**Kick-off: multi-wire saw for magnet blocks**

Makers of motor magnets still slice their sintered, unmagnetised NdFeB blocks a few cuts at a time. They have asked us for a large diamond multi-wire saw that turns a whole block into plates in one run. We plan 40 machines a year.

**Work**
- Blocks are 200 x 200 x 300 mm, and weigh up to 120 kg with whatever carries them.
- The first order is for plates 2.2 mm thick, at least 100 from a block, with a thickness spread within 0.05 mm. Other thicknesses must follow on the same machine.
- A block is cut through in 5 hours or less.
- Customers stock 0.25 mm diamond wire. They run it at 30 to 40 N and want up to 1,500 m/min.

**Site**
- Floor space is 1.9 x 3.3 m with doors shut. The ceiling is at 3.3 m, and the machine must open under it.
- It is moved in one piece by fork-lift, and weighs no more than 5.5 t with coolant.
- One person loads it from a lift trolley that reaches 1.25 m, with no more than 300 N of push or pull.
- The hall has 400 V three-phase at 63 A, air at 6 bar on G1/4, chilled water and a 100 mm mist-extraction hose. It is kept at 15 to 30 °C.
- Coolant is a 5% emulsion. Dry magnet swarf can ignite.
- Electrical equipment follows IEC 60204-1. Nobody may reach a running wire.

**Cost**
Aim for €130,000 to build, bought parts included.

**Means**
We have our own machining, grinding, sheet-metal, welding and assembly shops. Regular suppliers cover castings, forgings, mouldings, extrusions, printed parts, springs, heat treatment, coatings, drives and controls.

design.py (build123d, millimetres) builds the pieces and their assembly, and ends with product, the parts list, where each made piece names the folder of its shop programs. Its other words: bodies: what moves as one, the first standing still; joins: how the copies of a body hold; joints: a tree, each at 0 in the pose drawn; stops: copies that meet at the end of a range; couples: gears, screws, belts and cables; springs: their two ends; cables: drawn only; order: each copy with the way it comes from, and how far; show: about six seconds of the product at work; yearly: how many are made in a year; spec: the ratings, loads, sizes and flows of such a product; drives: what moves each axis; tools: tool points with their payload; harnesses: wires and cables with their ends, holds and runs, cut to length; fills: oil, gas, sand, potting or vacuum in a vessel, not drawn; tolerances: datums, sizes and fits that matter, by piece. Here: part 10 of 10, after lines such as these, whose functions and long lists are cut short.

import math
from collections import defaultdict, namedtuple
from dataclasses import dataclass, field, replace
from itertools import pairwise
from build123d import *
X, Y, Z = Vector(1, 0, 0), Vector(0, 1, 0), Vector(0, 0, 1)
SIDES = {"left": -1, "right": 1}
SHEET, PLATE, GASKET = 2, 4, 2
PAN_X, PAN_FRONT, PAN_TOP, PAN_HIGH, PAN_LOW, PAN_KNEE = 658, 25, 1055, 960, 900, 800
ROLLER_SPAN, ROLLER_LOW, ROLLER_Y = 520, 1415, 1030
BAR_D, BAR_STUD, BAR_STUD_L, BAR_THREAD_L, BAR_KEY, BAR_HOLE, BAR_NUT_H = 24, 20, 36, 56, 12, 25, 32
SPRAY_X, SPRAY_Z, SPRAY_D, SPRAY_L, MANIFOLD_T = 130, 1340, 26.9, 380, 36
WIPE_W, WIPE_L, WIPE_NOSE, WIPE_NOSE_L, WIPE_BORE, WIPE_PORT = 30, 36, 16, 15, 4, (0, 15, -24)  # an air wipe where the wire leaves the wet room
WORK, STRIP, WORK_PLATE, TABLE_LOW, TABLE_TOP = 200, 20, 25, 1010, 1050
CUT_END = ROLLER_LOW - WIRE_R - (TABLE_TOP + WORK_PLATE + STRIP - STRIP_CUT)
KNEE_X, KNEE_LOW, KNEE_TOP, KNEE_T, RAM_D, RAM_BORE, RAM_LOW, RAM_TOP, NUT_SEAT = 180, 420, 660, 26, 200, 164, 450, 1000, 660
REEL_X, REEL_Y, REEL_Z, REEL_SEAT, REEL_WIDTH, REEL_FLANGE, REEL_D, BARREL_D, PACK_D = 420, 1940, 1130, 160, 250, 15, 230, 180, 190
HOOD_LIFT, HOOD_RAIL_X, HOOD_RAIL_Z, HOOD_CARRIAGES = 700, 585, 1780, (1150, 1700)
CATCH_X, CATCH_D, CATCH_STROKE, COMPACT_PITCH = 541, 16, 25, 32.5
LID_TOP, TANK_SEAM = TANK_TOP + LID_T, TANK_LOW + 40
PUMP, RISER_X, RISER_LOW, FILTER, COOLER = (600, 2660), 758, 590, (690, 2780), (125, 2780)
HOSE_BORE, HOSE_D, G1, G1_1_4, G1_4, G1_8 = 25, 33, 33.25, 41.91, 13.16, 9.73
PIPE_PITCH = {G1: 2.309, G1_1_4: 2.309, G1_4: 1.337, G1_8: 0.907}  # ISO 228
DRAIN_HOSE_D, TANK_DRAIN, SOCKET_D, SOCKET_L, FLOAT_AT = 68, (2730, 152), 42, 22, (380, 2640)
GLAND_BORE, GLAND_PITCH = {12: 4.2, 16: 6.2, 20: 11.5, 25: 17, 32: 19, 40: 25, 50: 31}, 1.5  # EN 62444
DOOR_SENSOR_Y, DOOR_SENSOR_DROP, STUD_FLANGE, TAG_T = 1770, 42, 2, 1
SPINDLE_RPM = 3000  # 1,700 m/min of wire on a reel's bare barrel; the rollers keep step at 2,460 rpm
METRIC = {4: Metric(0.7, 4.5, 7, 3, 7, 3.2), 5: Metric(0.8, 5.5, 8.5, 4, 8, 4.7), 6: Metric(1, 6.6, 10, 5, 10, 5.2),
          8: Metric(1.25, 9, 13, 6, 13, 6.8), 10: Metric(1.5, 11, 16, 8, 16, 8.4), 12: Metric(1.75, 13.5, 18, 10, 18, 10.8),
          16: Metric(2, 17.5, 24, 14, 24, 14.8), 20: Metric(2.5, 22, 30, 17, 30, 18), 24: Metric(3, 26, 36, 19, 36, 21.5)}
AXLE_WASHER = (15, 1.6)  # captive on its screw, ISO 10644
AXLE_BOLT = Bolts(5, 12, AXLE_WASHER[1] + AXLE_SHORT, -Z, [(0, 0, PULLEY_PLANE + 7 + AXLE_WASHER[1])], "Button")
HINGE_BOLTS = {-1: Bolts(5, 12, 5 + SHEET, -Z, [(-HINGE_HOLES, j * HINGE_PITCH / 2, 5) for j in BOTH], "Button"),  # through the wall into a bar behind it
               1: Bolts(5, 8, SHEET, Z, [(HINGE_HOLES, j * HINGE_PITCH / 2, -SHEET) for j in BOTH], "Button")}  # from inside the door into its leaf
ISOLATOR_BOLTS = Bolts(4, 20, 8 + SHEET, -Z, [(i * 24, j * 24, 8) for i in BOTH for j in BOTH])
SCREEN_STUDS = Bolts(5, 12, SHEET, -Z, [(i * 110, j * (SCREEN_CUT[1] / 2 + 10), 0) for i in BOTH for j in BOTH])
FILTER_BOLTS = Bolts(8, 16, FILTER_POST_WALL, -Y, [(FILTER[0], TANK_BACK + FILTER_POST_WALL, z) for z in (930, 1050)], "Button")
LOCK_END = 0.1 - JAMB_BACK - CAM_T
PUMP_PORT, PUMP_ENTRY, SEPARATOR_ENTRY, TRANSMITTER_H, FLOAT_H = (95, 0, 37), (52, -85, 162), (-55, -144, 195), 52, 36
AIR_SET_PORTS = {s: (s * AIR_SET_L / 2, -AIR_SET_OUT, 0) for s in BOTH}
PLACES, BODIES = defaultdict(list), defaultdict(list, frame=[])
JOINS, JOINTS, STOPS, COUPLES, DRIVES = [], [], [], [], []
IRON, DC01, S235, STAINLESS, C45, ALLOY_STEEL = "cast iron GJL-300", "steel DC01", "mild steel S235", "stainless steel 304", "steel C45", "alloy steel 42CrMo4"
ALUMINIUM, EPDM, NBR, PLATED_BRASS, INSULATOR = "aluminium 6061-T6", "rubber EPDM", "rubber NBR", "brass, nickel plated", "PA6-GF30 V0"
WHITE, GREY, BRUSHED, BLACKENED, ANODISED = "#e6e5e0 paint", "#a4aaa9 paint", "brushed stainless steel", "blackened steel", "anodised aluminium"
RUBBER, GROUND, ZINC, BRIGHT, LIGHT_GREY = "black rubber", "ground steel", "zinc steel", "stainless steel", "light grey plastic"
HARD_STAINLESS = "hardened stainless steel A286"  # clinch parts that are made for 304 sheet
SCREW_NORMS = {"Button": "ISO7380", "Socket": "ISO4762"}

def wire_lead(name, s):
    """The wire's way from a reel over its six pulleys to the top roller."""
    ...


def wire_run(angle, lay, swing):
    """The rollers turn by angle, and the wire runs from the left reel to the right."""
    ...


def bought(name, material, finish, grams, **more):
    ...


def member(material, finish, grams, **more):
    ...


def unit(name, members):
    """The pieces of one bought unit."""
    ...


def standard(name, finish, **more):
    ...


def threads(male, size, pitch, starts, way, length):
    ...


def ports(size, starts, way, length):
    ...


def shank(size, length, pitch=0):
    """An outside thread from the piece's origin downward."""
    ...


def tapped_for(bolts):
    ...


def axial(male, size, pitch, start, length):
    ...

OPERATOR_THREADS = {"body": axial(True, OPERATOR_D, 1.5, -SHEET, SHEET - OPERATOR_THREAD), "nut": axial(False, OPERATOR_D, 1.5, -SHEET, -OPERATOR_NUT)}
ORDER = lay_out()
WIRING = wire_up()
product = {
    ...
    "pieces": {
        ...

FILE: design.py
        "Wipe nut": bought("thin nut M16 x 1, 24 across flats", STAINLESS, BRIGHT, 11, threads=axial(False, WIPE_NOSE, 1, 0, 5)),
        "Oil elbow": bought("push-in elbow M6, 4 mm tube, swivelling, 25 bar", PLATED_BRASS, "nickel", 10, threads=shank(6, 5)),
        "Catch elbow": bought("push-in elbow G1/8, 6 mm tube, swivelling, 10 bar", PLATED_BRASS, "nickel", 18, threads=shank(G1_8, 5)),
        "Water elbow": bought("push-in elbow G1/8 for water, 8 mm tube, swivelling, 10 bar", PLATED_BRASS, "nickel", 24, threads=shank(G1_8, 5)),
        "Air elbow": bought("low push-in banjo elbow G1/4, short thread, 8 mm tube, 10 bar", PLATED_BRASS, "nickel", 30, threads=shank(G1_4, 5)),
        "Throttle elbow": bought("push-in elbow G1/4 with exhaust throttle, 8 mm tube, 10 bar", PLATED_BRASS, "nickel", 36, threads=shank(G1_4, 5)),
        "Release elbow": bought("push-in elbow G1/8, 4 mm tube, 10 bar", PLATED_BRASS, "nickel", 14, threads=shank(G1_8, 5)),
        "Coupler tee": bought("push-in tee, inside thread G1/4, 8 mm tubes, 10 bar", PLATED_BRASS, "nickel", 45, threads=ports(G1_4, [(0, 0, -8)], -Z, 8)),
        "Bulkhead nut": bought("bulkhead nut G1/4", PLATED_BRASS, "nickel", 5, threads=ports(G1_4, [(0, 0, 0)], Z, 5)),
        "Panel nut M22": bought("panel nut M22 x 1.5", "PA6", "grey plastic", 4, threads=axial(False, 22, 1.5, 0, 5)),
        **unit("air blow gun with bent nozzle and hanging eye", {
            "Blow gun": member("acetal (POM)", "#1583ad plastic", 90),
            "Gun nozzle": member("steel", "nickel", 12),
            "Gun eye": member("acetal (POM)", "#1583ad plastic", 2)}),
        "Coiled hose": bought("coiled PU air hose 8 x 5, 3.6 m", "TPU", "#f4472a plastic", 135, flexible=True),
        **unit("LED beacon 48 mm, three colours, 24 V 3 W", {
            "Beacon base": member("PC", "black plastic", 60, threads=shank(22, 18, 1.5)),
            "Beacon lens": member("PC", "#dcdcd6 plastic", 25)}),
        "Work lamp": bought("sealed LED work light 540 long on two feet, 24 V 16 W", "glass and aluminium", "white plastic", 850),
        **unit("cabinet hinge 60 x 64, one leaf tapped M5 from behind, stops at 95 degrees", {
            "Hinge wall leaf": member("zinc", WHITE, 100),
            "Hinge door leaf": member("zinc", WHITE, 100, threads=tapped_for(HINGE_BOLTS[1]))}),
        **unit("quarter-turn cabinet lock 19 mm, grip 24, IP65", {
            "Lock body": member("zinc", "chrome", 25, threads=shank(19, 9, 1)),
            "Lock insert": member("zinc", "chrome", 12, threads=ports(5, [(0, 0, LOCK_END)], Z, 10))}),
        "Lock cam": bought("straight lock cam 26, square 7", "steel", ZINC, 14),
        "Lock nut": bought("lock nut M19 x 1", "steel", ZINC, 8, threads=axial(False, 19, 1, 0, 5)),
        "Filter fan": bought("snap-in filter fan 255 x 255, 180 m3/h, 230 V 35 W", "ABS V0", LIGHT_GREY, 1800),
        "Outlet filter": bought("snap-in outlet filter 255 x 255", "ABS V0", LIGHT_GREY, 520),
        **unit("operator touch panel 12 inch, on four M5 studs, 24 V 12 W", {
            "Touch panel": member("PC-ABS V0", "dark grey plastic", 1530, threads=threads(True, SCREEN_STUDS.size, METRIC[SCREEN_STUDS.size].pitch, SCREEN_STUDS.seats, SCREEN_STUDS.way, SCREEN_STUDS.length)),
            "Touch screen": member("glass", "black glass", 170)}),
        **unit("keyed emergency stop button 22 mm, fluted 40 mm mushroom, turn to release, 2 NC", {
            "Stop body": member("PA6", "black plastic", 14, threads=OPERATOR_THREADS["body"]),
            "Stop head": member("PA6", "red plastic", 14),
            "Stop nut": member("PA6", "grey plastic", 4, threads=OPERATOR_THREADS["nut"]),
            "Stop contacts": member("PA6", "grey plastic", 30)}),
        "Stop collar": bought("yellow emergency stop plate 90, hole 22", "PVC", "#e0b020 plastic", 8),
        **unit("industrial push button 22 mm, momentary, flush, 1 NO, lit 24 V", {
            "Button body": member("PA66", "black plastic", 12, threads=OPERATOR_THREADS["body"]),
            "Button head": member("PC", "white plastic", 2.5),
            "Button nut": member("PA66", "grey plastic", 3, threads=OPERATOR_THREADS["nut"]),
            "Button contacts": member("PA66", "grey plastic", 30)}),
        **unit("load-break isolator 63 A, 3-pole, plate 64 x 64, four-hole front mounting 48 x 48", {
            "Isolator": member(INSULATOR, "yellow plastic", 70),
            "Isolator knob": member("PA6", "red plastic", 20),
            "Isolator contacts": member(INSULATOR, LIGHT_GREY, 320, threads=tapped_for(ISOLATOR_BOLTS))}),
        "Large drive": bought("servo drive 5 kW, 400 V, 17 A, 135 x 290 x 230, safe stop, standstill and creep (SS1, SOS, SLS)", "aluminium and PC-ABS V0", "dark grey plastic", 5500),
        "Medium drive": bought("servo drive 1.5 kW, 230 V, 8 A, 70 x 168 x 180, safe stop, standstill and creep (SS1, SOS, SLS)", "aluminium and PC-ABS V0", "dark grey plastic", 1600),
        "Small drive": bought("servo drive 0.4 kW, 230 V, 2.8 A, 40 x 168 x 170, safe stop, standstill and creep (SS1, SOS, SLS)", "aluminium and PC-ABS V0", "dark grey plastic", 1000),
        "Braking resistor": bought("twin braking resistor 2 x 30 ohm, 2000 W in all, in a slotted cage, with thermal switch", "galvanised steel", ZINC, 6800),
        "Top-hat rail": bought("top-hat rail 35 x 7.5, 420 long", "steel", ZINC, 150),
        "Main breaker": bought("snap-on circuit breaker C50, 3 poles, 400 V", INSULATOR, LIGHT_GREY, 204),
        "Drive breaker": bought("snap-on circuit breaker C32, 3 poles, twin terminals, 400 V", INSULATOR, LIGHT_GREY, 204),
        "Axis breaker": bought("snap-on circuit breaker C10, 3 poles, 400 V", INSULATOR, LIGHT_GREY, 204),
        "Pump breaker": bought("snap-on motor protective breaker 1.6 to 2.5 A, 3 poles, 400 V", INSULATOR, LIGHT_GREY, 260),
        "Separator breaker": bought("snap-on motor protective breaker 0.1 to 0.16 A, 3 poles, 400 V", INSULATOR, LIGHT_GREY, 240),
        "Control breaker": bought("snap-on circuit breaker C6, 2 poles, 400 V", INSULATOR, LIGHT_GREY, 136),
        "Drive contactor": bought("snap-on contactor 65 A, 3 poles, coil 24 V DC", INSULATOR, LIGHT_GREY, 556),
        "Pump contactor": bought("snap-on contactor 9 A, 3 poles, coil 24 V DC", INSULATOR, LIGHT_GREY, 130),
        "Power supply": bought("snap-on power supply 24 V 20 A 480 W", INSULATOR, LIGHT_GREY, 1040),
        "Circuit protector": bought("snap-on electronic circuit protector 24 V, four channels of 1 to 10 A, twelve outlet clamps with 0 V", INSULATOR, LIGHT_GREY, 120),
        "Controller": bought("PLC CPU with two bus ports, 14 in, 10 out, 130 wide, 24 V", INSULATOR, LIGHT_GREY, 520),
        "Signal module": bought("PLC input and output module, 16 in, 16 out, 70 wide, 24 V", INSULATOR, LIGHT_GREY, 280),
        "Analogue module": bought("PLC analogue module, 2 strain gauge bridges and two 4-20 mA inputs, 45 wide, 24 V", INSULATOR, LIGHT_GREY, 180),
        "Safety relay": bought("snap-on configurable safety relay, 20 inputs, safety edge input, 12 safe outputs, safety bus master, 90 wide, 24 V", INSULATOR, LIGHT_GREY, 560),
        "Wire-break relay": bought("snap-on resistance-sensing relay, two channels, trips under 50 ohm, 35 wide, 24 V", INSULATOR, LIGHT_GREY, 150),
        "Power terminals": bought("snap-on distribution block 100 A, 5 poles, 27 clamps of 16 mm2 a side", INSULATOR, LIGHT_GREY, 380),
        "Signal terminals": bought("row of 42 three-level rail terminals 2.5 mm2, with bridges for 24 V and 0 V", INSULATOR, LIGHT_GREY, 720),
        "Outlet terminals": bought("row of 18 rail terminals 4 mm2 and an earth terminal 16 mm2, with bridges", INSULATOR, LIGHT_GREY, 210),
        **{f"Control duct {letter}": bought("slotted wiring duct 40 x 80 with cover, self-adhesive, 420 long", "PVC", "grey plastic", 240) for letter in "ABCD"},
        **{f"Drive duct {letter}": bought("slotted wiring duct 40 x 80 with cover, self-adhesive, 460 long", "PVC", "grey plastic", 260) for letter in "ABC"},
        "Riser duct": bought("slotted wiring duct 60 x 80 with cover, self-adhesive, 860 long", "PVC", "grey plastic", 580),
        "Snap gland M16": bought("snap-in cable gland M16, IP68", "PA6", LIGHT_GREY, 8),
        "Snap gland M20": bought("snap-in cable gland M20, IP68", "PA6", LIGHT_GREY, 12),
        "Snap gland M25": bought("snap-in cable gland M25, IP68", "PA6", LIGHT_GREY, 18),
        "Snap gland M40": bought("snap-in cable gland M40, IP68", "PA6", LIGHT_GREY, 52),
        "Snap gland M50": bought("snap-in cable gland M50, IP68", "PA6", LIGHT_GREY, 90),
        "Gland M12": bought("cable gland M12 x 1.5, IP68", PLATED_BRASS, "nickel", 15, threads=shank(12, 9, GLAND_PITCH)),
        "Gland M16": bought("cable gland M16 x 1.5, IP68", PLATED_BRASS, "nickel", 24, threads=shank(16, 9, GLAND_PITCH)),
        "Gland M20": bought("cable gland M20 x 1.5, IP68", PLATED_BRASS, "nickel", 34, threads=shank(20, 9, GLAND_PITCH)),
        "Gland M32": bought("cable gland M32 x 1.5, IP68", PLATED_BRASS, "nickel", 80, threads=shank(32, 9, GLAND_PITCH)),
        "Entry plate": bought("snap-in cable entry grommet 44 x 20, three cables", "TPU", RUBBER, 5),
        "Earth stud": bought("earthing weld stud M6 x 16, flange 14", "steel", "copper", 6, threads=axial(True, 6, METRIC[6].pitch, STUD_FLANGE, 16)),
        "Air set": bought("air service unit G1/4, filter-regulator and 0.3 micron oil separator, 800 L/min", "aluminium, zinc and pc", "grey paint", 400, threads=[thread for s, at in AIR_SET_PORTS.items() for thread in ports(G1_4, [at], X * -s, 8)]),
        "Valve terminal": bought("pneumatic valve terminal 24 V DC: 5/3, 5/2 and 3/2 solenoid valves, relieving balance regulator 3.3 bar, lowering regulator 0.4 bar, pilot valve for rod locks, "
                                 "purge regulator, pressure switch, twin push-in outlets", "aluminium and PA6", "aluminium", 1900),
        "Lube pump": bought("lubrication pump 2 L tank, 24 V, 15 bar, three metered outlets, level switch", "aluminium and clear abs", "grey plastic", 2500),
        "Coolant pump": bought("coolant immersion pump 100 L/min at 2 bar, 270 deep, 750 W, 400 V", "cast iron and aluminium", "grey paint", 14500, threads=ports(G1_1_4, [PUMP_PORT], -X, 15)),
        "Pump elbow": bought("swivel elbow G1 1/4 with union to hose 25", "PP", "white plastic", 170, threads=threads(True, G1_1_4, PIPE_PITCH[G1_1_4], [PUMP_PORT], -X, 14)),
        "Bag filter": bought("bag filter housing 168 x 530 with tapered bell, 25 micron, 150 L/min", STAINLESS, "#b4b2a8 paint", 8500, threads=ports(FILTER_BOLTS.size, FILTER_BOLTS.along(FILTER_BOLTS.grip), FILTER_BOLTS.way, 15)),
        "Cooler": bought("brazed plate heat exchanger 111 x 310, 30 plates, hose stubs 25", "stainless steel 316", BRIGHT, 4900),
        "Magnetic separator": bought("magnetic drum separator 100 L/min, 25 W, 400 V", STAINLESS, "grey paint", 19000),
        "Swarf bin": bought("open swarf bin 6 litres, welded, 2 mm sheet", STAINLESS, BRUSHED, 2530),
        "Hose tail": bought("hose barb fitting G1, hose 25 mm, straight", "stainless steel 316", BRIGHT, 170, threads=shank(G1, 16)),
        "Tank socket": bought("weld-on half coupling G1, 42 x 22", STAINLESS, BRIGHT, 90, threads=ports(G1, [(0, 0, 0)], Z, SOCKET_L)),
        "Tank plug": bought("screw plug DIN908 G1 with NBR seal, hexagon socket 17", STAINLESS, BRIGHT, 130, threads=shank(G1, 16)),
        "Float switch": bought("float level switch G1, stem 250, reed contact 24 V, Pt100 with 4-20 mA output, plug M12", "stainless steel 316", BRIGHT, 320, threads=shank(G1, 16)),
        "Pressure transmitter": bought("pressure transmitter G1/4, 0 to 2.5 bar, 4-20 mA, M12", "stainless steel 316", BRIGHT, 64, threads=shank(G1_4, 12)),
        "Riser hose": bought("coolant hose 25 x 33, 0.6 m", NBR, RUBBER, 300, flexible=True),
        "Filter hose": bought("coolant hose 25 x 33, 0.65 m", NBR, RUBBER, 320, flexible=True),
        "Supply hose": bought("coolant hose 25 x 33, 2.1 m", NBR, RUBBER, 1050, flexible=True),
        "Drain hose": bought("drain hose 60 x 68, 1.6 m", NBR, RUBBER, 1600, flexible=True),
        "Hose clamp": bought("worm-drive hose clip 25 to 40, band 9", STAINLESS, BRIGHT, 9, flexible=True),
        "Drain hose clamp": bought("worm-drive hose clip 60 to 80, band 9", STAINLESS, BRIGHT, 14, flexible=True),
        "Mount nut": standard("ISO4032 M20x1.5", ZINC),
        "Flange nut M24": bought("self-locking flange nut M24 with nylon insert, flange 44", STAINLESS, BRIGHT, 145, threads=axial(False, BAR_D, METRIC[BAR_D].pitch, 0, BAR_NUT_H)),
        "Nut M5": standard("ISO4032 M5", BRIGHT),
        "Nut M8": standard("ISO4032 M8", BRIGHT),
        "Rod nut": standard("ISO4035 M16x1.5", BRIGHT),
        "Thin nut M6": standard("ISO4035 M6", BRIGHT),
        "Earth nut": standard("ISO4032 M6", ZINC),
        "Pivot washer": standard("NYLON M12", "white plastic"),
        "Axle screw": bought("button head screw M5 x 12 with captive washer 15, ISO 10644", STAINLESS, BRIGHT, 4.5, threads=axial(True, AXLE_BOLT.size, METRIC[AXLE_BOLT.size].pitch, -AXLE_BOLT.length, AXLE_BOLT.length - AXLE_WASHER[1])),
        "Clinch nut M5": standard("CLINCH M5", BRIGHT),
        "Clinch nut M6": standard("CLINCH M6", BRIGHT, material=HARD_STAINLESS),
        "Hatch stud": standard("STUD M5x16", BRIGHT, material=HARD_STAINLESS),
        "Pivot pin": standard("ISO2338 12x60", BRIGHT),
        "Wall dowel": standard("ISO2338 16x60", GROUND),
        "Driving pin": standard("ISO2338 10x25", BRIGHT),
        "Set screw M6x10": standard("ISO4026 M6x10", BRIGHT),
        **{name: standard(f"{SCREW_NORMS[name.split()[0]]} {name.split()[-1]}", BRIGHT) for name in PLACES if name.startswith(("Button screw", "Socket screw"))},
    },
    "bodies": dict(BODIES),
    "joins": JOINS,
    "joints": JOINTS,
    "stops": STOPS,
    "couples": COUPLES,
    "drives": DRIVES,
    "tools": [{"on": "Table-1", "at": [0, ROLLER_Y, TABLE_TOP], "payload_kg": 120}],
    "springs": [{"copy": "Ram bellows-1", "from": ["frame", [0, ROLLER_Y, PAN_LOW + SHEET]], "to": ["table", [0, ROLLER_Y, RAM_TOP]]}],
    "tolerances": {"together": [["Bed", "Spindle wall"]]},  # the wall is aligned and bolted; then both dowel holes are reamed through it into the bed
    "fills": [{"in": "Tank trough-1", "of": "water", "litres": 150}],
    # Supplies
    #   400 V three-phase, 36 A: works supply, 5x16 through the roof, isolator 63 A, Q1 (C50), block X1
    #   400 V for the large drives, 30 A: X1, K1 and K2 in series, Q2 (C32); one DC link, whose two choppers each feed one 1 kW half of the braking resistor on the roof, 3x2.5 screened
    #   230 V for the small drives, 4 A a phase: K2, Q4 (C10)
    #   400 V for the coolant unit, 1.9 A: X1, Q5 (set to 1.9 A), K3, terminals X3; the separator through Q3 (set to 0.1 A)
    #   230 V for G1 and the fans, 3 A: X1, Q6 (C6)
    #   24 V DC, 14 A of 20: G1, F1 with four channels, terminals X2. 0 V is earthed at X1, so that an earth fault trips its channel
    #   Air, 6 bar: works supply at G1/4, air set, valve terminal. Chilled water: from a chiller that stands apart, at the rear unions and the cooler
    # Motors and brakes; each servo also has a 6x0.25 screened encoder cable
    #   Three roller and two reel servos, 11 A: a large drive each, 4x2.5 screened
    #   Feed servo, 4 A, and two traverse servos, 2.6 A, with their 24 V brakes: a medium and two small drives, 6x0.75 screened
    #   Two tension servos, 6 A, in torque mode: a medium drive each, 4x1 screened
    #   Coolant pump, 1.8 A: K3, 4x1. Separator, 0.1 A: Q3, 4x0.75. Two door fans, 0.2 A: Q6, 3x0.75. Oil pump with its level switch, 1.2 A: A2 and A1, 3x0.34
    # Valves and lamps
    #   Hood valve and the catches' withdrawal: safe outputs of A4; engaging, and purge with the air wipes: A2; 8x0.25, with the balance line's pressure switch to A4
    #   The pistons never fall below 3.3 bar, which carries the hood's weight; 0.4 bar over them closes it with 130 N
    #   The rod locks get air only while A4 feeds "raise" or "lower": a stop, or lost current, air or tube, clamps the hood where it is
    #   Work lamp: A2, 2x0.5. Beacon: A2, 4x0.34
    # Sensors and controls
    #   Two load cells: A3, 4x0.25 screened. Coolant pressure: A3, 2x0.25 screened. Coolant level and temperature: A1 and A3, 4x0.34
    #   Two table limits: A1, 3x0.34. Hood up and both catches engaged: A2, 3x0.14. Four lit buttons, the hood's held to run: A1, 10x0.5. Touch panel: A1, Cat6 and 2x0.5
    #   Four traverse limits: A2, 3x0.14. Two pairs of wire-break rods under the web: relay A5, 2x0.5; it trips on metal, not on coolant, and A1 brakes all wire drives in step
    # Stops and interlocks go to the safety relay A4, which reaches the drives over the bus (Cat6) and by two torque-off lines
    #   Emergency stops, on console (4x0.5) and pendant (8x0.25): hood valve and K3 drop at once; the drives brake in step, then lose their torque, K1 and K2
    #   Hood switch and two side door locks, spring locked, 8x0.25 each: freed only at safe standstill. The drives stay on, and the arms keep the wire taut
    #   Set-up key and enabling switch on the pendant: the wire is wound on under tension at 10 m/min with all guards shut; only the table is jogged with them open
    #   Safety edge on the rim, 2x0.25: sends the hood back up. Thermal switch of the braking resistor, 2x0.75: drops K1 and K2
    "harnesses": WIRING,
    "cables": [wire_lead(name, s) for name, s in SIDES.items()],
    "order": ORDER,
    "show": [
        {"move": {"hood": HOOD_LIFT, "console": 70}, "seconds": 1.2},
        {"move": {f"{name} catch": CATCH_STROKE for name in SIDES}, "seconds": 0.2},
        {"move": {**wire_run(720, REEL_WIDTH / 2, 8), "table": CUT_END / 2}, "seconds": 1.5, "steady": True},
        {"move": {**wire_run(0, -REEL_WIDTH / 2, -8), "table": CUT_END}, "seconds": 1.5, "steady": True},
        {"move": {**wire_run(120, 0, 0), "table": 0, **{f"{name} catch": 0 for name in SIDES}}, "seconds": 1},
        {"move": {"hood": 0, "console": 0}, "seconds": 1},
    ],
    "spec": {
        "grams": 4_200_000,
        "watts": 30000,  # installed; the paying reel feeds the DC link, so that 36 A are drawn at most
        "volts": 400, "rpm": SPINDLE_RPM, "bar": 6, "range_c": [15, 30],
        "mates": [["Air set-1", "G1/4"], ["Spindle wall-1", "G1"]],
        "wetted": ["Hood shell-1", "Drain pan-1", "Table-1", "Spray manifold-1", "Spray bar-1", "Roller coat-1", "Tank trough-1"],
        "meets": ["water", "cutting emulsion"],
        "flows": [{"of": "water", "bar": 2, "in": [*PUMP, LID_TOP - 265], "out": [SPRAY_X, ROLLER_Y, SPRAY_Z], "bore": 16}],
        "loads": [{"in": f"Lift cylinder-{k}", "bar": 6} for k in (1, 2)],
    },
}
